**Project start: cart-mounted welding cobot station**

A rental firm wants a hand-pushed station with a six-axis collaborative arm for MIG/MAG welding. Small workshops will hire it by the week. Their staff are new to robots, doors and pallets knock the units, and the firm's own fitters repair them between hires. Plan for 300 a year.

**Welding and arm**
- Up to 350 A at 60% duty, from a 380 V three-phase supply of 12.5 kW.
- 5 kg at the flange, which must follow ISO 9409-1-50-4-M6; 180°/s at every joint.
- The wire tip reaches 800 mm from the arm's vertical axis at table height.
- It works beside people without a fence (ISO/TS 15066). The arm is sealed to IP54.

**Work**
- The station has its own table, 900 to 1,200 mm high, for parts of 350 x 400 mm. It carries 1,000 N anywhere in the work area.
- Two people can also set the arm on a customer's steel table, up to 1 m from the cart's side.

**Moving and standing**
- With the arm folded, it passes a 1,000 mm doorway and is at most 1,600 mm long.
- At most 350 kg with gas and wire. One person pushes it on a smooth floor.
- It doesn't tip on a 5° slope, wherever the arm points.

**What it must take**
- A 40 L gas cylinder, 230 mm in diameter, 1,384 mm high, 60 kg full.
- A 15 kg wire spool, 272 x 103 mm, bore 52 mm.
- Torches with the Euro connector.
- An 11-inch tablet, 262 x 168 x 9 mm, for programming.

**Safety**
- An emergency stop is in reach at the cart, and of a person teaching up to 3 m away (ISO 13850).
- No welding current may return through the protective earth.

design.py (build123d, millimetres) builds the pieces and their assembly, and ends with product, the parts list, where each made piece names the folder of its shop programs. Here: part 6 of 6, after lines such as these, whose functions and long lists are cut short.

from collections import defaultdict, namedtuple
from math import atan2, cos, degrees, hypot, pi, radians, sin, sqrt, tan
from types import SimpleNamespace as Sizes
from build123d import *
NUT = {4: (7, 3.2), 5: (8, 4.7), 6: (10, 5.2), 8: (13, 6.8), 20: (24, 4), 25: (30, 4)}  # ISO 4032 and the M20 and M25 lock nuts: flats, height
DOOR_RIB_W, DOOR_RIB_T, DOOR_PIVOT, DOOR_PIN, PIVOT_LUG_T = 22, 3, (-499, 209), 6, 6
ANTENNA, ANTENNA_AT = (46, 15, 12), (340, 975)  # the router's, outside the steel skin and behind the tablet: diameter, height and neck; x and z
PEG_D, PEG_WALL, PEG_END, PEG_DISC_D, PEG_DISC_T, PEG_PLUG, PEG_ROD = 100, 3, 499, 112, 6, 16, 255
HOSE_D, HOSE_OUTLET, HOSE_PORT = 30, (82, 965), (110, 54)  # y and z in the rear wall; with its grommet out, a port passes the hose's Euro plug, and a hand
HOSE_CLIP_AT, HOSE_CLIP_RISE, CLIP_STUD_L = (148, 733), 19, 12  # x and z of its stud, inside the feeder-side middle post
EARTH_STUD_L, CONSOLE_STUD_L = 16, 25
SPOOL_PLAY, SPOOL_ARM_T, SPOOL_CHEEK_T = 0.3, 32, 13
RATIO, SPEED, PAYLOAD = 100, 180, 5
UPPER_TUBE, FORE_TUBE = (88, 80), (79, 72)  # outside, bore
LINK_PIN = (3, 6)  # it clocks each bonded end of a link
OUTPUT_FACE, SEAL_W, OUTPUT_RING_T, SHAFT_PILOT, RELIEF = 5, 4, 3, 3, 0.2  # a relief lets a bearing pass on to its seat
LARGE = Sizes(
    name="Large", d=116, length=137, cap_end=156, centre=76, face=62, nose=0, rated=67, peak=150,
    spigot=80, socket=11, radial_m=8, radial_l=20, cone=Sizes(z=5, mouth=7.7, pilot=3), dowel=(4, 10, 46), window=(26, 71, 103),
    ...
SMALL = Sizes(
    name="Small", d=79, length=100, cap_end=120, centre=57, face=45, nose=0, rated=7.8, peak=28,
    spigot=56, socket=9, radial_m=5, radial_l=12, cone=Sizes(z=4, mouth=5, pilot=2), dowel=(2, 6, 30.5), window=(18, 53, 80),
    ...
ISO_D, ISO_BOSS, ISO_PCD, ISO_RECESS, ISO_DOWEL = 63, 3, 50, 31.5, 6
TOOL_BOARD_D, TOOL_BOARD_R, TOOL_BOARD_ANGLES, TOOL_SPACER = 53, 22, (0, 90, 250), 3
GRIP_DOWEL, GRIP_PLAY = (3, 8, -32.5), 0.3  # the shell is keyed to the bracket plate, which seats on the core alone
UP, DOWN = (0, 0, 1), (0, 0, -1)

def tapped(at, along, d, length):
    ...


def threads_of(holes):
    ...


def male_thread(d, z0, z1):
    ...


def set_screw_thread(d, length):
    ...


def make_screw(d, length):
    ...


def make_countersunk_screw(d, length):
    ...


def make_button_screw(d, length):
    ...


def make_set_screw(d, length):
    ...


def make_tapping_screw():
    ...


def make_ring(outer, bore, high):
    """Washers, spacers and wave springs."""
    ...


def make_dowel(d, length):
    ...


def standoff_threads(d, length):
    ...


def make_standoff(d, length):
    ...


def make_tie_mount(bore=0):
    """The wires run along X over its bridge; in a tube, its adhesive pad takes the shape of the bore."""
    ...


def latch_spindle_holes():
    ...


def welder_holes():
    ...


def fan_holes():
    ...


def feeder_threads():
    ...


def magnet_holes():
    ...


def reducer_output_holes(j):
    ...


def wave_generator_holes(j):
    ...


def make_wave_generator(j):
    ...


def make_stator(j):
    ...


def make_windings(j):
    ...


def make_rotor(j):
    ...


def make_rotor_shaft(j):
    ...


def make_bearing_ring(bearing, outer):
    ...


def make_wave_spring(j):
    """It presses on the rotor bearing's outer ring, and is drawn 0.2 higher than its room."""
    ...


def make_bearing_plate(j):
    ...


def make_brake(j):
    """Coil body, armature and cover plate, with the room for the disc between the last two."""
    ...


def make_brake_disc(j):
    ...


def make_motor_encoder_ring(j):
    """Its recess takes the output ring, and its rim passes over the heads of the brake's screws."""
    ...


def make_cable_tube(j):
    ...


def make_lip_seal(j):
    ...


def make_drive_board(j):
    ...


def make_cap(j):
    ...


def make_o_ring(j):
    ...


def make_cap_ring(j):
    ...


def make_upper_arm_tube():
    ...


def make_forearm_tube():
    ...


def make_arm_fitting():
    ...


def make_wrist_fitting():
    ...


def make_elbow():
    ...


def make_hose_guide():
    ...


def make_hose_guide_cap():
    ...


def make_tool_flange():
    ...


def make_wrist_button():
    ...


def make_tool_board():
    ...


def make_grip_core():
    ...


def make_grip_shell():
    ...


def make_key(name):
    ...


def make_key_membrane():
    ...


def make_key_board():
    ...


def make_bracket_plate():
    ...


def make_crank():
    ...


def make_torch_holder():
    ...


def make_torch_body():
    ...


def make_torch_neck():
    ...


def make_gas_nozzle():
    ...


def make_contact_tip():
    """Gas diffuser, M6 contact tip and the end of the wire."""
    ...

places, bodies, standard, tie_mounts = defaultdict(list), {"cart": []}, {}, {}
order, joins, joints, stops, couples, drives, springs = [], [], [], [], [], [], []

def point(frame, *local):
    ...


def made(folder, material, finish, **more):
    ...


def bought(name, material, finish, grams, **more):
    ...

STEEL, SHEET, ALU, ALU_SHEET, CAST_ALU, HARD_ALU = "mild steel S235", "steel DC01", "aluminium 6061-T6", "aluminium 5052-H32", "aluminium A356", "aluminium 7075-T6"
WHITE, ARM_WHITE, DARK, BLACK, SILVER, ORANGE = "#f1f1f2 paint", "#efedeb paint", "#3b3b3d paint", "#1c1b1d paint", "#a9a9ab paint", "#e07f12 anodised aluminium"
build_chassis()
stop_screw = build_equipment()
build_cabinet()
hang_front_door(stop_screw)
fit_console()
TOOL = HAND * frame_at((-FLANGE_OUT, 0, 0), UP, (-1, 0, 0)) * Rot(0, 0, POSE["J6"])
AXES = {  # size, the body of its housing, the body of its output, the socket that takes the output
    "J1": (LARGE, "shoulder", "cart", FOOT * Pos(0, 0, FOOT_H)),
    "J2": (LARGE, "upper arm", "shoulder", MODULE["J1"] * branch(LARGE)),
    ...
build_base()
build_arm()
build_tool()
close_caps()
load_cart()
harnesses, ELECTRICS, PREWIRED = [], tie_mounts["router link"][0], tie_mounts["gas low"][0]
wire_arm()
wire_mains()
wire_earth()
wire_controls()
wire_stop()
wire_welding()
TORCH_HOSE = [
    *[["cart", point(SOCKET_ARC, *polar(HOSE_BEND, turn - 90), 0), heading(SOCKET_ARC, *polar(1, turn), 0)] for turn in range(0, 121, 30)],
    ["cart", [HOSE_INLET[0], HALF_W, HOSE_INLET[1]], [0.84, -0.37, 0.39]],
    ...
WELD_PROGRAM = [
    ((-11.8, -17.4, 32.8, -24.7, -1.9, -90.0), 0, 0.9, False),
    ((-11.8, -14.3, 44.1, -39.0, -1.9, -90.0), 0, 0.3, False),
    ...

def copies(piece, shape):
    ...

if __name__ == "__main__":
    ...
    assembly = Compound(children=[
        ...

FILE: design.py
        *copies("Small wave generator", make_wave_generator(SMALL)),  # Small wave generator
        *copies("Small stator", make_stator(SMALL)),  # Small stator
        *copies("Small windings", make_windings(SMALL)),  # Small windings
        *copies("Small rotor", make_rotor(SMALL)),  # Small rotor
        *copies("Small rotor shaft", make_rotor_shaft(SMALL)),  # Small rotor shaft
        *copies("Small bearing inner ring", make_bearing_ring(SMALL.bearing, False)),  # Small bearing inner ring
        *copies("Small bearing outer ring", make_bearing_ring(SMALL.bearing, True)),  # Small bearing outer ring
        *copies("Small wave spring", make_wave_spring(SMALL)),  # Small wave spring
        *copies("Small bearing plate", make_bearing_plate(SMALL)),  # Small bearing plate
        *copies("Small brake", make_brake(SMALL)),  # Small brake
        *copies("Small brake disc", make_brake_disc(SMALL)),  # Small brake disc
        *copies("Small motor encoder ring", make_motor_encoder_ring(SMALL)),  # Small motor encoder ring
        *copies("Small output encoder ring", make_ring(SMALL.output_ring, SMALL.ring_seat + 0.02, OUTPUT_RING_T)),  # Small output encoder ring
        *copies("Small cable tube", make_cable_tube(SMALL)),  # Small cable tube
        *copies("Small tube bearing inner ring", make_bearing_ring(SMALL.tube_bearing, False)),  # Small tube bearing inner ring
        *copies("Small tube bearing outer ring", make_bearing_ring(SMALL.tube_bearing, True)),  # Small tube bearing outer ring
        *copies("Small lip seal", make_lip_seal(SMALL)),  # Small lip seal
        *copies("Small standoff", make_standoff(*SMALL.standoff[:2])),  # Small standoff
        *copies("Small drive board", make_drive_board(SMALL)),  # Small drive board
        *copies("Small dowel", make_dowel(*SMALL.dowel[:2])),  # Small dowel
        *copies("Small coupling screw", make_set_screw(SMALL.radial_m, SMALL.radial_l)),  # Small coupling screw
        *copies("Small cap", make_cap(SMALL)),  # Small cap
        *copies("Small O-ring", make_o_ring(SMALL)),  # Small O-ring
        *copies("Small cap ring", make_cap_ring(SMALL)),  # Small cap ring
        *copies("Upper arm tube", make_upper_arm_tube()),  # Upper arm tube
        *copies("Upper arm fitting", make_arm_fitting()),  # Upper arm fitting
        *copies("Upper arm tie mount", make_tie_mount(UPPER_TUBE[1])),  # Upper arm tie mount
        *copies("Forearm tie mount", make_tie_mount(FORE_TUBE[1])),  # Forearm tie mount
        *copies("Elbow", make_elbow()),  # Elbow
        *copies("Forearm tube", make_forearm_tube()),  # Forearm tube
        *copies("Link pin", make_dowel(*LINK_PIN)),  # Link pin
        *copies("Wrist fitting", make_wrist_fitting()),  # Wrist fitting
        *copies("Hose guide", make_hose_guide()),  # Hose guide
        *copies("Hose guide cap", make_hose_guide_cap()),  # Hose guide cap
        *copies("Tapping screw", make_tapping_screw()),  # Tapping screw
        *copies("Grip dowel", make_dowel(*GRIP_DOWEL[:2])),  # Grip dowel
        *copies("Tool flange", make_tool_flange()),  # Tool flange
        *copies("Wrist button", make_wrist_button()),  # Wrist button
        *copies("Board spacer", make_ring(5, 2.7, TOOL_SPACER)),  # Board spacer
        *copies("Tool board", make_tool_board()),  # Tool board
        *copies("Flange dowel", make_dowel(ISO_DOWEL, 12)),  # Flange dowel
        *copies("Grip core", make_grip_core()),  # Grip core
        *copies("Key board", make_key_board()),  # Key board
        *copies("Grip shell", make_grip_shell()),  # Grip shell
        *copies("Key membrane", make_key_membrane()),  # Key membrane
        *copies("Mode key", make_key("Mode key")),  # Mode key
        *copies("Menu key", make_key("Menu key")),  # Menu key
        *copies("Small key", make_key("Small key")),  # Small key
        *copies("Record key", make_key("Record key")),  # Record key
        *copies("Start key", make_key("Start key")),  # Start key
        *copies("Stop key", make_key("Stop key")),  # Stop key
        *copies("Bracket plate", make_bracket_plate()),  # Bracket plate
        *copies("Bracket crank", make_crank()),  # Bracket crank
        *copies("Torch holder", make_torch_holder()),  # Torch holder
        *copies("Torch body", make_torch_body()),  # Torch body
        *copies("Torch neck", make_torch_neck()),  # Torch neck
        *copies("Gas nozzle", make_gas_nozzle()),  # Gas nozzle
        *copies("Contact tip", make_contact_tip()),  # Contact tip
        *copies("Button screw M4x8", make_button_screw(4, 8)),  # Button screw M4x8
        *copies("Button screw M4x10", make_button_screw(4, 10)),  # Button screw M4x10
        *copies("Button screw M6x12", make_button_screw(6, 12)),  # Button screw M6x12
        *copies("Button screw M6x16", make_button_screw(6, 16)),  # Button screw M6x16
        *copies("Button screw M6x35", make_button_screw(6, 35)),  # Button screw M6x35
        *copies("Button screw M8x12", make_button_screw(8, 12)),  # Button screw M8x12
        *copies("Button screw M8x16", make_button_screw(8, 16)),  # Button screw M8x16
        *copies("Button screw M8x20", make_button_screw(8, 20)),  # Button screw M8x20
        *copies("Button screw M8x25", make_button_screw(8, 25)),  # Button screw M8x25
        *copies("Countersunk screw M4x10", make_countersunk_screw(4, 10)),  # Countersunk screw M4x10
        *copies("Countersunk screw M4x12", make_countersunk_screw(4, 12)),  # Countersunk screw M4x12
        *copies("Screw M2x16", make_screw(2, 16)),  # Screw M2x16
        *copies("Screw M2x25", make_screw(2, 25)),  # Screw M2x25
        *copies("Screw M2.5x6", make_screw(2.5, 6)),  # Screw M2.5x6
        *copies("Screw M2.5x10", make_screw(2.5, 10)),  # Screw M2.5x10
        *copies("Screw M2.5x12", make_screw(2.5, 12)),  # Screw M2.5x12
        *copies("Screw M2.5x25", make_screw(2.5, 25)),  # Screw M2.5x25
        *copies("Screw M3x6", make_screw(3, 6)),  # Screw M3x6
        *copies("Screw M3x10", make_screw(3, 10)),  # Screw M3x10
        *copies("Screw M3x12", make_screw(3, 12)),  # Screw M3x12
        *copies("Screw M3x14", make_screw(3, 14)),  # Screw M3x14
        *copies("Screw M3x20", make_screw(3, 20)),  # Screw M3x20
        *copies("Screw M3x22", make_screw(3, 22)),  # Screw M3x22
        *copies("Screw M4x12", make_screw(4, 12)),  # Screw M4x12
        *copies("Screw M4x16", make_screw(4, 16)),  # Screw M4x16
        *copies("Screw M4x20", make_screw(4, 20)),  # Screw M4x20
        *copies("Screw M5x12", make_screw(5, 12)),  # Screw M5x12
        *copies("Screw M5x16", make_screw(5, 16)),  # Screw M5x16
        *copies("Screw M6x12", make_screw(6, 12)),  # Screw M6x12
        *copies("Screw M6x16", make_screw(6, 16)),  # Screw M6x16
        *copies("Screw M6x20", make_screw(6, 20)),  # Screw M6x20
        *copies("Screw M8x12", make_screw(8, 12)),  # Screw M8x12
        *copies("Screw M8x25", make_screw(8, 25)),  # Screw M8x25
        *copies("Screw M8x40", make_screw(8, 40)),  # Screw M8x40
        *copies("Screw M10x25", make_screw(10, 25)),  # Screw M10x25
    ])

    product = {
        "name": "Cart-mounted welding cobot station",
        "yearly": 300,
        "pieces": {
            "Platform": made("platform", STEEL, DARK),
            "Door-side skirt": made("door_side_skirt", STEEL, DARK),
            "Feeder-side skirt": made("feeder_side_skirt", STEEL, DARK),
            "Chassis rail": made("chassis_rail", STEEL, DARK),
            "Chassis cross tube": made("chassis_cross_tube", STEEL, DARK),
            "Chassis tie": made("chassis_tie", STEEL, DARK),
            "Axle bracket": made("axle_bracket", STEEL, DARK),
            "Axle": made("axle", STEEL, DARK),
            "Caster pad": made("caster_pad", STEEL, DARK),
            "Wheel spacer": bought("nylon spacer sleeve 20.4 x 32 x 10", "PA6", "black plastic", 5),
            "Wheel": bought("solid wheel 285 x 55, bore 20, two ball bearings, rubber, 250 kg", "PP", "#232324 plastic", 900),
            "Tyre": bought("solid wheel 285 x 55, bore 20, two ball bearings, rubber, 250 kg", "rubber", "black rubber", 1350),
            "Wheel washer": bought("large washer 8.4 x 30 x 2", "steel", "zinc steel", 10),
            "Hub cap": bought("hub cap 44 for a 36 bore", "PP", "#232324 plastic", 5),
            "Caster plate": bought("swivel castor with side brake, 100 x 40 PU, plate 100 x 85, 150 kg", "steel", "zinc steel", 330),
            "Caster fork": bought("swivel castor with side brake, 100 x 40 PU, plate 100 x 85, 150 kg", "steel", "zinc steel", 420),
            "Caster wheel": bought("swivel castor with side brake, 100 x 40 PU, plate 100 x 85, 150 kg", "PA6", "black plastic", 290),
            "Post": made("post", STEEL, WHITE),
            "Rear post": made("rear_post", STEEL, WHITE),
            "Post foot": made("post_foot", STEEL, WHITE),
            "Cross rail": made("cross_rail", STEEL, WHITE),
            "Front rail": made("front_rail", STEEL, WHITE),
            "Rear rail": made("rear_rail", STEEL, WHITE),
            "Rear tie": made("rear_tie", STEEL, WHITE),
            "Door-side skin": made("door_side_skin", SHEET, WHITE),
            "Feeder-side skin": made("feeder_side_skin", SHEET, WHITE),
            "Backing plate": made("backing_plate", STEEL, WHITE),
            "Tablet backing plate": made("tablet_backing_plate", STEEL, WHITE),
            "Spatter pan": made("spatter_pan", SHEET, "blackened steel"),
            "Air baffle": made("air_baffle", SHEET, WHITE),
            "Plate stay": made("plate_stay", STEEL, WHITE),
            "Cylinder pad": bought("self-adhesive rubber pad 40 x 40 x 5", "rubber", "black rubber", 10),
            "Pivot lug": made("pivot_lug", STEEL, WHITE),
            "Switch plate": made("switch_plate", STEEL, WHITE),
            "Console ledge": made("console_ledge", STEEL, WHITE),
            "Deck": made("deck", STEEL, "blackened steel"),
            "Deck insulator": made("deck_insulator", "phenolic laminate", "black plastic"),
            "Deck bush": bought("insulating shoulder bush M6, 8 x 4, collar 13, glass epoxy G10", "glass epoxy laminate", "#b9b37a plastic", 0.5),
            "Deck washer": {"bought": "ISO7089 M6"},
            "Deck seal": bought("self-adhesive silicone strip 8 x 2.4, 2.6 m", "silicone rubber", "black rubber", 57),
            "Return spacer": bought("tinned copper busbar spacer 10.5 x 22 x 12", "copper", "copper", 31),
            "Return washer": {"bought": "ISO7089 M10"},
            "Hose clip": bought("side-entry stand-off snap clip for a 30 mm hose, on an M5 stud", "PA6", "black plastic", 9),
            "Clip stud": bought("weld stud M5 x 12, ISO 13918 PT, steel 4.8", STEEL, "steel", 1.9, threads=male_thread(5, 1, CLIP_STUD_L)),
            "Chassis plug": bought("ribbed end plug for tube 40 x 40 x 1.5", "PP", "black plastic", 9),
            "Spine plug": bought("ribbed end plug for tube 100 x 20 x 2", "PP", "black plastic", 11),
            "Spine spacer": bought("spacer sleeve 6.6 x 12 x 18", "aluminium", "aluminium", 3.8),
            "Deck grommet": bought("split silicone grommet, hole 24, bore 14, wall 9", "silicone rubber", "black rubber", 4),
            "Hose grommet": bought("split oval rubber grommet, hole 64 x 40, bore 56 x 32, wall 1.2", "rubber", "black rubber", 6),
            **dict.fromkeys(("Inlet grommet", "Outlet grommet"), bought("split oval rubber grommet, hole 110 x 54, bore 102 x 46, wall 1.2", "rubber", "black rubber", 11)),
            "Cable grommet": bought("split rubber grommet, hole 28, bore 18, wall 1.2", "rubber", "black rubber", 3),
            "Console": made("console", SHEET, "#343436 paint"),
            "Weld stud": bought("weld stud M5 x 25, ISO 13918 PT, steel 4.8", STEEL, "steel", 3.6, threads=male_thread(5, 1, CONSOLE_STUD_L)),
            "Console lid": made("console_lid", "PC", "#414144 plastic"),
            "Lid stop": made("lid_stop", SHEET, "#343436 paint"),
            "Lid pull": made("lid_pull", "PA12", "black plastic"),
            "Lid hinge leaf": bought("concealed torque hinge, bond-on, 0.3 N m", "zinc", "black paint", 28),
            "Lid hinge knuckle": bought("concealed torque hinge, bond-on, 0.3 N m", "zinc", "black paint", 16),
            "Side door": made("side_door", SHEET, WHITE),
            "Door stiffener": made("door_stiffener", STEEL, WHITE),
            "Door hinge leaf": bought("concealed weld-on cabinet hinge, pin 4", STEEL, "steel", 32),
            "Door hinge knuckle": bought("concealed weld-on cabinet hinge, pin 4", STEEL, "steel", 19),
            "Door latch": bought("flush swing-handle cabinet latch 146 x 32 with key lock, snap-in", "PA6", "#b4b4b6 plastic", 80),
            "Latch spindle": bought("flush swing-handle cabinet latch 146 x 32 with key lock, snap-in", "steel", "zinc steel", 16, threads=threads_of(latch_spindle_holes())),
            "Latch cam": made("latch_cam", STEEL, "zinc steel"),
            "Front door": made("front_door", SHEET, WHITE),
            "Door rib": made("door_rib", STEEL, WHITE),
            "Pane tape": bought("double-sided acrylic foam tape 12 x 1.1, 1.2 m", "foam", "black rubber", 9),
            "Window pane": made("window_pane", "acrylic", "#242426 plastic"),
            "Door pivot": bought("shoulder screw 6 x 10, M5, ISO 7379, 12.9", "alloy steel", "blackened steel", 6, threads=male_thread(5, 0, -9.5)),
            "Door washer": bought("nylon spacer 6.4 x 14 x 3", "PA6", "white plastic", 0.4),
            "Door catch": bought("magnetic push-to-open catch 50 x 18, 1.5 push, 20 throw, 20 N", "PA6", "black plastic", 18),
            "Catch plunger": bought("magnetic push-to-open catch 50 x 18, 1.5 push, 20 throw, 20 N", "steel", "nickel", 8),
            "Handle arm": made("handle_arm", ALU, SILVER),
            "Handle bar": made("handle_bar", ALU, SILVER),
            "Boss cap": made("boss_cap", "acrylic", "white plastic"),
            "Cable peg": made("cable_peg", ALU, SILVER),
            "Peg disc": made("peg_disc", ALU, WHITE),
            "Peg rod": bought("threaded rod M10 x 255, DIN 976", "steel", "zinc steel", 125, threads=male_thread(10, 0, PEG_ROD)),
            "Rack spine": made("rack_spine", ALU, DARK),
            "Door-side upright": made("door_side_upright", ALU_SHEET, DARK),
            "Feeder-side upright": made("feeder_side_upright", ALU_SHEET, DARK),
            "Cylinder strap": bought("cylinder strap 22 wide with cam buckle and looped ends", "fabric", "black fabric", 70),
            "Gas cylinder": bought("shielding gas cylinder 40 L, 230 dia, with cap", "steel", "#b2b3b5 paint", 59400),
            "Cylinder cap": bought("shielding gas cylinder 40 L, 230 dia, with cap", "steel", "#2b2b2d paint", 600),
            "Feeder tray": made("feeder_tray", ALU_SHEET, "#454547 paint"),
            "Tablet bracket": made("tablet_bracket", ALU, "#cfcfd1 paint"),
            "Lower tablet link": made("lower_tablet_link", ALU, "#cfcfd1 paint"),
            "Upper tablet link": made("upper_tablet_link", ALU, "#cfcfd1 paint"),
            "Tablet head": made("tablet_head", ALU, "#cfcfd1 paint"),
            "Pivot washer": {"bought": "ISO7089 M8"},
            "Disc spring washer": bought("disc spring DIN 2093 A, 16 x 8.2 x 0.9, 1010 N", "spring steel", "blackened steel", 1.05),
            "Friction washer": bought("thrust washer 8.4 x 35 x 1.6", "PA6", "white plastic", 1.7),
            "Tablet cradle": made("tablet_cradle", ALU, "#cfcfd1 paint"),
            "Cradle jaw": made("cradle_jaw", "PA12", "#c4c4c6 plastic"),
            "Jaw pin": made("jaw_pin", "brass C360", "brass"),
            "Jaw spring": made("jaw_spring", "stainless steel 304", "steel"),
            "Tablet": bought("tablet computer 11 inch, WLAN, with its own battery", "glass", "#252326 plastic", 490),
            "Console spacer": bought("spacer sleeve 6.6 x 12 x 9.8", "aluminium", "aluminium", 2.1),
            "Earth stud": {"bought": "ISO4762 M5x12", "finish": "zinc steel"},
            "Earth weld stud": bought("weld stud M5 x 16, ISO 13918 PT, coppered steel 4.8", STEEL, "copper", 2.4, threads=male_thread(5, 1, EARTH_STUD_L)),
            "Earth lock washer": bought("serrated lock washer 5.3, DIN 6798 A", "spring steel", "zinc steel", 0.25),
            "Earth stud nut": {"bought": "ISO4032 M5", "finish": "brass"},
            "Lock nut M4": {"bought": "ISO10511 M4"},
            "Lock nut M5": {"bought": "ISO7040 M5"},
            "Lock nut M6": {"bought": "ISO7040 M6"},
            "Lock nut M8": {"bought": "ISO7040 M8"},
            "Clinch nut": {"bought": "CLINCH M4"},
            "Work plug": bought("angled twist-lock welding plug, 13 mm pin, to 70 mm2, 400 A, black", "brass", "black plastic", 190),
            "Welding plug": bought("angled twist-lock welding plug, 13 mm pin, to 70 mm2, 400 A, red", "brass", "red plastic", 190),
            "Tie mount": bought("adhesive cable tie mount 13 x 13", "PA6", "white plastic", 0.4),
            "Welder": bought("inverter MIG/MAG welding source 350 A, 3 x 380 V 12 kW, robot version, with two work sockets, fan, thermal cut-out and stop input", "steel", "#303032 paint", 30000, threads=threads_of(welder_holes())),
            "Cabinet fan": bought("fan 120 x 38, 24 V 6 W, with guard and M4 inserts", "PBT", "black plastic", 280, threads=threads_of(fan_holes())),
            "Fan filter": bought("fan filter 120 x 120 x 10 with washable mat", "PP", "black plastic", 45),
            "Electrical plate": made("electrical_plate", ALU_SHEET, "aluminium"),
            "Stand cheek": made("stand_cheek", ALU_SHEET, "aluminium"),
            "Stand front": made("stand_front", ALU_SHEET, "aluminium"),
            "Controller": bought("compact robot controller 245 x 180 x 45, 24 V logic, two-channel enabling input, safety-rated limits on speed, force and travel, 48 V arm bus with 8 A slow fuse and brake chopper", "aluminium", "#303032 paint", 2100),
            "Drive supply": bought("enclosed power supply 220 V to 48 V 21 A 1000 W", "aluminium", "aluminium", 1950),
            "DIN rail": bought("top-hat rail 35 x 7.5, EN 60715, 380 long", "steel", "zinc steel", 135),
            "Earth terminals": bought("DIN rail earth terminal block, 6 x 6 mm2", "PA6", "#7fae2e plastic", 90),
            "Isolator": bought("enclosed rotary isolator, 4 poles, 400 V 32 A, IP65, with glands, 22 mm neck", "PC", "light grey plastic", 380, threads=male_thread(22, 0, DOOR_RIB_T + 8)),
            "Isolator handle": bought("padlockable rotary handle 56 with ring nut M22 x 1", "PA6", "red plastic", 35, threads=threads_of([tapped((0, 0, 0), UP, 22, 9)])),
            "Mains contactor": bought("DIN rail contactor, 4 poles 400 V 40 A, mirror contact, coil 24 V", "PA6", "grey plastic", 420),
            "Welder breaker": bought("circuit breaker D20, 3 poles, 400 V", "PA6", "light grey plastic", 350),
            "Control breaker": bought("circuit breaker C10, 2 poles, 230 V", "PA6", "light grey plastic", 230),
            "Mains filter": bought("DIN rail mains filter 250 V 10 A, with double load terminals", "PA6", "grey plastic", 260),
            "Control supply": bought("DIN rail power supply 220 V to 24 V 4 A 96 W", "PA6", "#2d4f8a plastic", 420),
            "Contactor": bought("safety contactor, 2 poles 60 V DC 32 A, coil 24 V", "PA6", "grey plastic", 480),
            "Safety relay": bought("two-channel safety relay 24 V with monitored reset, three instant outputs and two delayed by 0.3 s", "PA6", "yellow plastic", 190),
            "Router": bought("DIN rail WLAN router 24 V 5 W, with RP-SMA socket for an outside antenna", "PA6", "black plastic", 160),
            "WLAN antenna": bought("panel-mount WLAN antenna 46 x 15, 2.4 and 5 GHz, M20 neck, coax lead with RP-SMA plug", "ASA", "white plastic", 45, threads=male_thread(20, 0, -ANTENNA[2])),
            "Emergency stop": bought("emergency stop button 22 mm, head 40, 2 NC, 24 V 3 A", "PA6", "red plastic", 70, threads=male_thread(22, 0, -14)),
            "Stop panel": made("stop_panel", SHEET, WHITE),
            "Stop pendant": bought("hand-held pendant with emergency stop, 2 NC, and three-position enabling switch, 2 channels, 24 V 1 A, magnet in its back", "PA6 and neodymium magnet", "yellow plastic", 320),
            "Pendant socket": bought("panel socket M12, 8 poles, 30 V 2 A, M20 neck, solder cups", "brass", "nickel", 28, threads=male_thread(20, 0, -12)),
            "Reset button": bought("push button 22 mm, 1 NO, 24 V 3 A", "PA6", "blue plastic", 45, threads=male_thread(22, 0, -14)),
            "Charging socket": bought("USB-C charging socket 22 mm, 24 V in, 15 W", "PA6", "black plastic", 22, threads=male_thread(22, 0, -14)),
            "Button nut": bought("panel ring nut M22 x 1", "PA6", "black plastic", 3, threads=threads_of([tapped((0, 0, 0), UP, 22, 6)])),
            "Mains gland": bought("cable gland M25 x 1.5 for 13 to 18", "PA6", "black plastic", 18, threads=male_thread(25, 0, -9)),
            "Mains gland nut": bought("gland lock nut M25 x 1.5", "brass", "nickel", 10, threads=threads_of([tapped((0, 0, 0), UP, 25, NUT[25][1])])),
            "Gland nut": bought("gland lock nut M20 x 1.5", "brass", "nickel", 6, threads=threads_of([tapped((0, 0, 0), UP, 20, NUT[20][1])])),
            "Gas union": bought("bulkhead gas elbow M20 x 1.5, G1/4 to push-in 6", "brass", "brass", 95, threads=male_thread(20, 0, -9)),
            "Arm cable gland": bought("cable gland M20 x 1.5 for 7 to 12, with strain relief yoke, 100 N", "PA6", "black plastic", 20, threads=male_thread(20, 0, -9)),
            "Work lead gland": bought("cable gland M25 x 1.5 for 13 to 18, with strain relief yoke, 150 N", "PA6", "black plastic", 28, threads=male_thread(25, 0, -9)),
            "Work lead gland nut": bought("gland lock nut M25 x 1.5", "brass", "nickel", 10, threads=threads_of([tapped((0, 0, 0), UP, 25, NUT[25][1])])),
            "Wire feeder": bought("four-roll wire feeder 24 V with gas valve and Euro socket, its drive insulated from the case", "steel", "#8e8e90 paint", 10600, threads=feeder_threads()),
            "Wire spool": bought("spool of 1.0 welding wire, 272 x 103, bore 52", "steel", "#8a8a8c paint", 15000),
            "Spool spindle": bought("pull-out spool spindle 52 with friction brake, steel M12 tip", "PA6-GF30", "#8e8e90 plastic", 400, threads=male_thread(12, 0, 1 - SPOOL_CHEEK_T)),
            "Torch plug": bought("Euro torch connector with union nut M33 x 2, 400 A", "brass", "black plastic", 210, threads=threads_of([tapped((0, 0, 0), UP, 33, 13)])),
            "Spare hose package": bought("spare torch hose package 30 dia, 3.6 m, coiled", "rubber", "#232325 rubber", 2400),
            "Work lead": bought("welding work lead 70 mm2, 6 m, coiled", "rubber", "#4c4c4e rubber", 3900),
            "Work clamp": bought("welding work clamp 400 A with crimp barrel", "steel", "#4c4c4e paint", 280),
            "Clamp pocket": bought("insulating pocket for a welding work clamp, silicone rubber, with cord", "silicone rubber", "black rubber", 38),
            "Pedestal panel": made("pedestal_panel", STEEL, BLACK),
            "Pedestal plate": made("pedestal_plate", STEEL, BLACK),
            "Switchable magnet": bought("switchable permanent magnet 135 x 72 x 66, 5.3 kN, with latching lever", "steel", BLACK, 3700, threads=threads_of(magnet_holes())),
            "Magnet lever": bought("switchable permanent magnet 135 x 72 x 66, 5.3 kN, with latching lever", "steel", BLACK, 300),
            "Insulator": made("insulator", "phenolic laminate", "black plastic"),
            "Insulating sleeve": bought("insulating shoulder bush M8, 11 x 6.5, collar 24, glass epoxy G10", "glass epoxy laminate", "#b9b37a plastic", 2),
            "Base washer": bought("hardened washer 8.4 x 20 x 2", "steel", "zinc steel", 4),
            "Insulating dowel": bought("zirconia dowel pin 8 m6 x 20", "ceramic", "white plastic", 6),
            "Adapter plate": made("adapter_plate", ALU, WHITE),
            "Arm socket": bought("hybrid panel socket M20 with potted leads, 5 poles, 60 V 20 A", "brass", "nickel", 45, threads=male_thread(20, 0, 10) + male_thread(20, -7, -20)),
            "Arm plug": bought("angled hybrid cable plug M20, 5 poles, 60 V 20 A", "PA6", "black plastic", 50, threads=threads_of([tapped((0, 0, -7), DOWN, 20, 13)])),
            "Foot": made("foot", ALU, ARM_WHITE),
            "Foot dowel": {"bought": "ISO2338 8x16"},
            "Long housing": made("long_housing", CAST_ALU, ARM_WHITE),
            "Long output flange": made("long_output_flange", HARD_ALU, "aluminium"),
            "Large housing": made("large_housing", CAST_ALU, ARM_WHITE),
            "Large output flange": made("large_output_flange", HARD_ALU, "aluminium"),
            "Large reducer case": bought("strain wave reducer, hollow unit 25, flange 110, 100 to 1, 67 N m, crossed roller output", "alloy steel", "grey steel", 1395),
            "Large reducer output": bought("strain wave reducer, hollow unit 25, flange 110, 100 to 1, 67 N m, crossed roller output", "bearing steel", "bright steel", 420, threads=threads_of(reducer_output_holes(LARGE))),
            "Large wave generator": bought("strain wave reducer, hollow unit 25, flange 110, 100 to 1, 67 N m, crossed roller output", "alloy steel", "bright steel", 135, threads=threads_of(wave_generator_holes(LARGE))),
            "Large stator": bought("frameless torque motor 85 x 17, bore 51, 1.8 N m steady and 5.2 N m peak, 48 V, 11 A, 3400 rpm unloaded", "laminated silicon steel", "steel", 215),
            "Large windings": bought("frameless torque motor 85 x 17, bore 51, 1.8 N m steady and 5.2 N m peak, 48 V, 11 A, 3400 rpm unloaded", "copper, potted", "copper", 185),
            "Large rotor": bought("frameless torque motor 85 x 17, bore 51, 1.8 N m steady and 5.2 N m peak, 48 V, 11 A, 3400 rpm unloaded", "steel ring with neodymium magnets", "nickel", 148),
            "Large rotor shaft": made("large_rotor_shaft", HARD_ALU, "aluminium"),
            "Large bearing inner ring": {"bought": "BEARING 6805"},
            "Large bearing outer ring": {"bought": "BEARING 6805"},
            "Large wave spring": bought("wave spring washer for a 37 mm bearing, 0.4 thick, 3 high when free, 30 N as fitted", "spring steel", "blackened steel", 0.6, flexible=True),
            "Large bearing plate": made("large_bearing_plate", ALU, "aluminium"),
            "Large brake": bought("spring-applied hollow brake 2 N m, 24 V 8 W, bore 24, 68 x 16", STEEL, "zinc steel", 270),
            "Large brake disc": bought("spring-applied hollow brake 2 N m, 24 V 8 W, bore 24, 68 x 16", "steel", "blackened steel", 38),
            "Large motor encoder ring": bought("magnetic nonius encoder ring 55 on a hub, bore 24, axial, 64 and 63 pole pairs, 1.28 poles", "steel", "blackened steel", 34),
            "Large output encoder ring": bought("magnetic nonius encoder disc 36, bore 16, axial, 32 and 31 pole pairs, 1.5 poles, absolute 18 bit", "steel", "blackened steel", 14),
            "Large cable tube": made("large_cable_tube", ALU, "aluminium"),
            "Large tube bearing inner ring": bought("deep-groove ball bearing 6703-2Z, 17 x 23 x 4", "bearing steel", "bright steel", 1.6),
            "Large tube bearing outer ring": bought("deep-groove ball bearing 6703-2Z, 17 x 23 x 4", "bearing steel", "bright steel", 2.4),
            "Large lip seal": bought("rotary shaft seal 103 x 112 x 4, NBR", "rubber NBR", "black rubber", 6),
            "Large standoff": bought("hexagon standoff M3 x 25, male and female", "brass", "nickel", 4.5, threads=standoff_threads(*LARGE.standoff[:2])),
            "Large drive board": made("large_drive_board", "FR4", "green"),
            "Elbow drive board": made("elbow_drive_board", "FR4", "green"),
            "Large dowel": {"bought": "ISO2338 4x10"},
            "Large coupling screw": bought("cone-point set screw M8 x 20, ISO 4027, 45H", "alloy steel", ARM_WHITE, 5.3, threads=set_screw_thread(LARGE.radial_m, LARGE.radial_l)),
            "Large cap": made("large_cap", ALU, ARM_WHITE),
            "Large O-ring": {"bought": "ORING 97.6x1.5"},
            "Large cap ring": made("large_cap_ring", ALU, ORANGE),
            "Small housing": made("small_housing", CAST_ALU, ARM_WHITE),
            "Small output flange": made("small_output_flange", HARD_ALU, "aluminium"),
            "Small reducer case": bought("strain wave reducer, flat hollow unit 14, flange 70, 100 to 1, 7.8 N m, crossed roller output", "alloy steel", "grey steel", 335),
            "Small reducer output": bought("strain wave reducer, flat hollow unit 14, flange 70, 100 to 1, 7.8 N m, crossed roller output", "bearing steel", "bright steel", 130, threads=threads_of(reducer_output_holes(SMALL))),

            "Small wave generator": bought("strain wave reducer, flat hollow unit 14, flange 70, 100 to 1, 7.8 N m, crossed roller output", "alloy steel", "bright steel", 50, threads=threads_of(wave_generator_holes(SMALL))),
            "Small stator": bought("frameless torque motor 50 x 8, bore 26, 0.25 N m steady and 0.75 N m peak, 48 V", "laminated silicon steel", "steel", 40),
            "Small windings": bought("frameless torque motor 50 x 8, bore 26, 0.25 N m steady and 0.75 N m peak, 48 V", "copper, potted", "copper", 35),
            "Small rotor": bought("frameless torque motor 50 x 8, bore 26, 0.25 N m steady and 0.75 N m peak, 48 V", "steel ring with neodymium magnets", "nickel", 33),
            "Small rotor shaft": made("small_rotor_shaft", HARD_ALU, "aluminium"),
            "Small bearing inner ring": {"bought": "BEARING 6802"},
            "Small bearing outer ring": {"bought": "BEARING 6802"},
            "Small wave spring": bought("wave spring washer for a 24 mm bearing, 0.3 thick, 2.2 high when free, 23 N as fitted", "spring steel", "blackened steel", 0.3, flexible=True),
            "Small bearing plate": made("small_bearing_plate", ALU, "aluminium"),
            "Small brake": bought("spring-applied hollow brake 0.35 N m, 24 V 5 W, bore 14, 44 x 12", STEEL, "zinc steel", 85),
            "Small brake disc": bought("spring-applied hollow brake 0.35 N m, 24 V 5 W, bore 14, 44 x 12", "steel", "blackened steel", 16),
            "Small motor encoder ring": bought("magnetic nonius encoder ring 44 on a hub, bore 14, axial, 32 and 31 pole pairs, 2.0 poles", "steel", "blackened steel", 20),
            "Small output encoder ring": bought("magnetic nonius encoder disc 29, bore 9.2, axial, 32 and 31 pole pairs, 1.28 poles, absolute 18 bit", "steel", "blackened steel", 11),
            "Small cable tube": made("small_cable_tube", ALU, "aluminium"),
            "Small tube bearing inner ring": bought("deep-groove ball bearing 6700-2Z, 10 x 15 x 4", "bearing steel", "bright steel", 0.7),
            "Small tube bearing outer ring": bought("deep-groove ball bearing 6700-2Z, 10 x 15 x 4", "bearing steel", "bright steel", 1.2),
            "Small lip seal": bought("rotary shaft seal 66 x 74 x 4, NBR", "rubber NBR", "black rubber", 3),
            "Small standoff": bought("hexagon standoff M2.5 x 20, male and female", "brass", "nickel", 3, threads=standoff_threads(*SMALL.standoff[:2])),
            "Small drive board": made("small_drive_board", "FR4", "green"),
            "Small dowel": {"bought": "ISO2338 2x6"},
            "Small coupling screw": bought("cone-point set screw M5 x 12, ISO 4027, 45H", "alloy steel", ARM_WHITE, 1.2, threads=set_screw_thread(SMALL.radial_m, SMALL.radial_l)),
            "Small cap": made("small_cap", ALU, ARM_WHITE),
            "Small O-ring": {"bought": "ORING 65.4x1"},
            "Small cap ring": made("small_cap_ring", ALU, ORANGE),
            "Upper arm tube": made("upper_arm_tube", ALU, ARM_WHITE),
            "Upper arm fitting": made("upper_arm_fitting", ALU, ARM_WHITE),
            "Upper arm tie mount": bought("adhesive cable tie mount 13 x 13 for a bore of 80", "PA6", "white plastic", 0.3),
            "Forearm tie mount": bought("adhesive cable tie mount 13 x 13 for a bore of 72", "PA6", "white plastic", 0.3),
            "Elbow": made("elbow", CAST_ALU, ARM_WHITE),
            "Forearm tube": made("forearm_tube", ALU, ARM_WHITE),
            "Link pin": {"bought": "ISO2338 3x6", "finish": ARM_WHITE},
            "Wrist fitting": made("wrist_fitting", ALU, ARM_WHITE),
            "Hose guide": made("hose_guide", "PA12", "#b9b9bb plastic"),
            "Hose guide cap": made("hose_guide_cap", "PA12", "#b9b9bb plastic"),
            "Tapping screw": {"bought": "TAPPING 2.2x9.5"},
            "Grip dowel": {"bought": "ISO2338 3x8"},
            "Tool flange": made("tool_flange", ALU, ARM_WHITE),
            "Wrist button": bought("sealed flush push button 12 mm with leads, 24 V 50 mA", "stainless steel", "stainless steel", 4),
            "Board spacer": bought("spacer sleeve 2.7 x 5 x 3", "PA6", "white plastic", 0.05),
            "Tool board": made("tool_board", "FR4", "green"),
            "Flange dowel": {"bought": "ISO2338 6x12"},
            "Grip core": made("grip_core", ALU, "aluminium"),
            "Key board": made("key_board", "FR4", "green"),
            "Grip shell": made("grip_shell", "PA12", "#232325 plastic"),
            "Key membrane": made("key_membrane", "rubber NBR", "black rubber"),
            "Mode key": made("mode_key", "resin", "#c9772a plastic"),
            "Menu key": made("mode_key", "resin", "#8d8d90 plastic"),
            "Small key": made("small_key", "resin", "#8d8d90 plastic"),
            "Record key": made("small_key", "resin", "#c8262c plastic"),
            "Start key": made("large_key", "resin", "#dcdcdc plastic"),
            "Stop key": made("large_key", "resin", "#c8262c plastic"),
            "Bracket plate": made("bracket_plate", ALU, "aluminium"),
            "Bracket crank": made("bracket_crank", ALU, "aluminium"),
            "Torch holder": made("torch_holder", ALU, "aluminium"),
            "Torch body": bought("air-cooled machine MIG torch 350 A, 22 degree neck, insulated body", "PA6-GF30", "#232325 plastic", 620),
            "Torch neck": bought("air-cooled machine MIG torch 350 A, 22 degree neck, insulated body", "copper", "copper", 240),
            "Gas nozzle": bought("air-cooled machine MIG torch 350 A, 22 degree neck, insulated body", "copper", "copper", 120),
            "Contact tip": bought("air-cooled machine MIG torch 350 A, 22 degree neck, insulated body", "copper", "copper", 40),
            **standard,
        },
        "bodies": bodies,
        "joins": joins,
        "joints": sorted(joints, key=lambda joint: joint["name"] not in AXES),
        "stops": stops,
        "couples": couples,
        "springs": springs,
        "drives": drives,
        "tools": [{"on": "Tool flange-1", "at": point(TOOL), "payload_kg": PAYLOAD}],
        # Rails
        #   3 x 380 V 18 A   mains cord, isolator, D20 breaker, mains contactor: welder, which feeds the wire feeder (24 V 4 A) and the torch (350 A at 60%)
        #   arc, 32 V 350 A  "Welding lead", feeder, Euro plug, torch hose, torch, work; back by the deck and "Deck return", or by work clamp, work lead and "Work return".
        #                    The deck stands on laminate, so that no return runs through the frame and its earth
        #   220 V 3 A        isolator, C10 breaker, filter: control supply, and by the mains contactor's fourth pole the drive supply
        #   48 V 21 A        drive supply, contactor, 8 A fuse in the controller, arm cable, bus from board to board (7 A steady, 13 A for seconds);
        #                    a 3 A fuse on the elbow's board guards the thinner wires and plugs of the wrist; its outlet is a Nano-Fit, its inlet a VH, so they can't be swapped
        #   24 V 4 A         control supply: controller and charging socket, safety relay and both contactors' coils, router, fan
        #   12, 5 and 3.3 V  made on each drive board: gate drivers, encoder readers, logic
        # Drivers and inputs
        #   motors     three-phase bridge of the joint's own board, socket J3, "Jn motor" (11 and 2.4 A steady; 17.3 and 5.1 A at the crest give the peak torques through 75% gearing).
        #              The large motor holds 135 N m without end; the level arm with 5 kg asks 129 of J2, which is over the reducer's life rating and under its repeated peak
        #   brakes     pulsed low-side switch of the same board, socket J4, "Jn brake"; they close when the bus is dead
        #   encoders   two reader chips under the same board, over the motor's and the output's ring; no cable
        #   keys       tool board: J3 and J4 by "Wrist button", J2 by "Grip keys"
        #   tablet     by radio to the antenna outside the skin, "Antenna lead", router, "Router link", controller
        #   stop       two channels through the cart's three buttons and the pendant's, by "Stop circuit" and "Pendant cord", to the safety relay. At once it stops arc, wire and gas ("Welder stop") and has the motors brake ("Stop signal");
        #              0.3 s later it drops both contactors, either of which cuts all six drives, and the mains contactor the welder too
        #   enabling   the pendant's three-position switch, two channels by the same cables to the controller: in teaching the arm moves only while it is held half way
        "harnesses": harnesses,
        "cables": [{"d": HOSE_D, "finish": "black rubber", "through": TORCH_HOSE}],
        "order": order,
        "show": [{"move": {**dict(zip(AXES, angles)), "spool": fed}, "seconds": seconds, "steady": arc} for angles, fed, seconds, arc in WELD_PROGRAM],
        "carries": [{"on": ["Deck-1"], "newtons": 1000}],
        "spec": {"grams": 275000, "volts": 380, "watts": 12500},  # too low an estimate: station 235 kg, full gas cylinder 60 kg and spool of wire 15 kg make 310 kg
    }
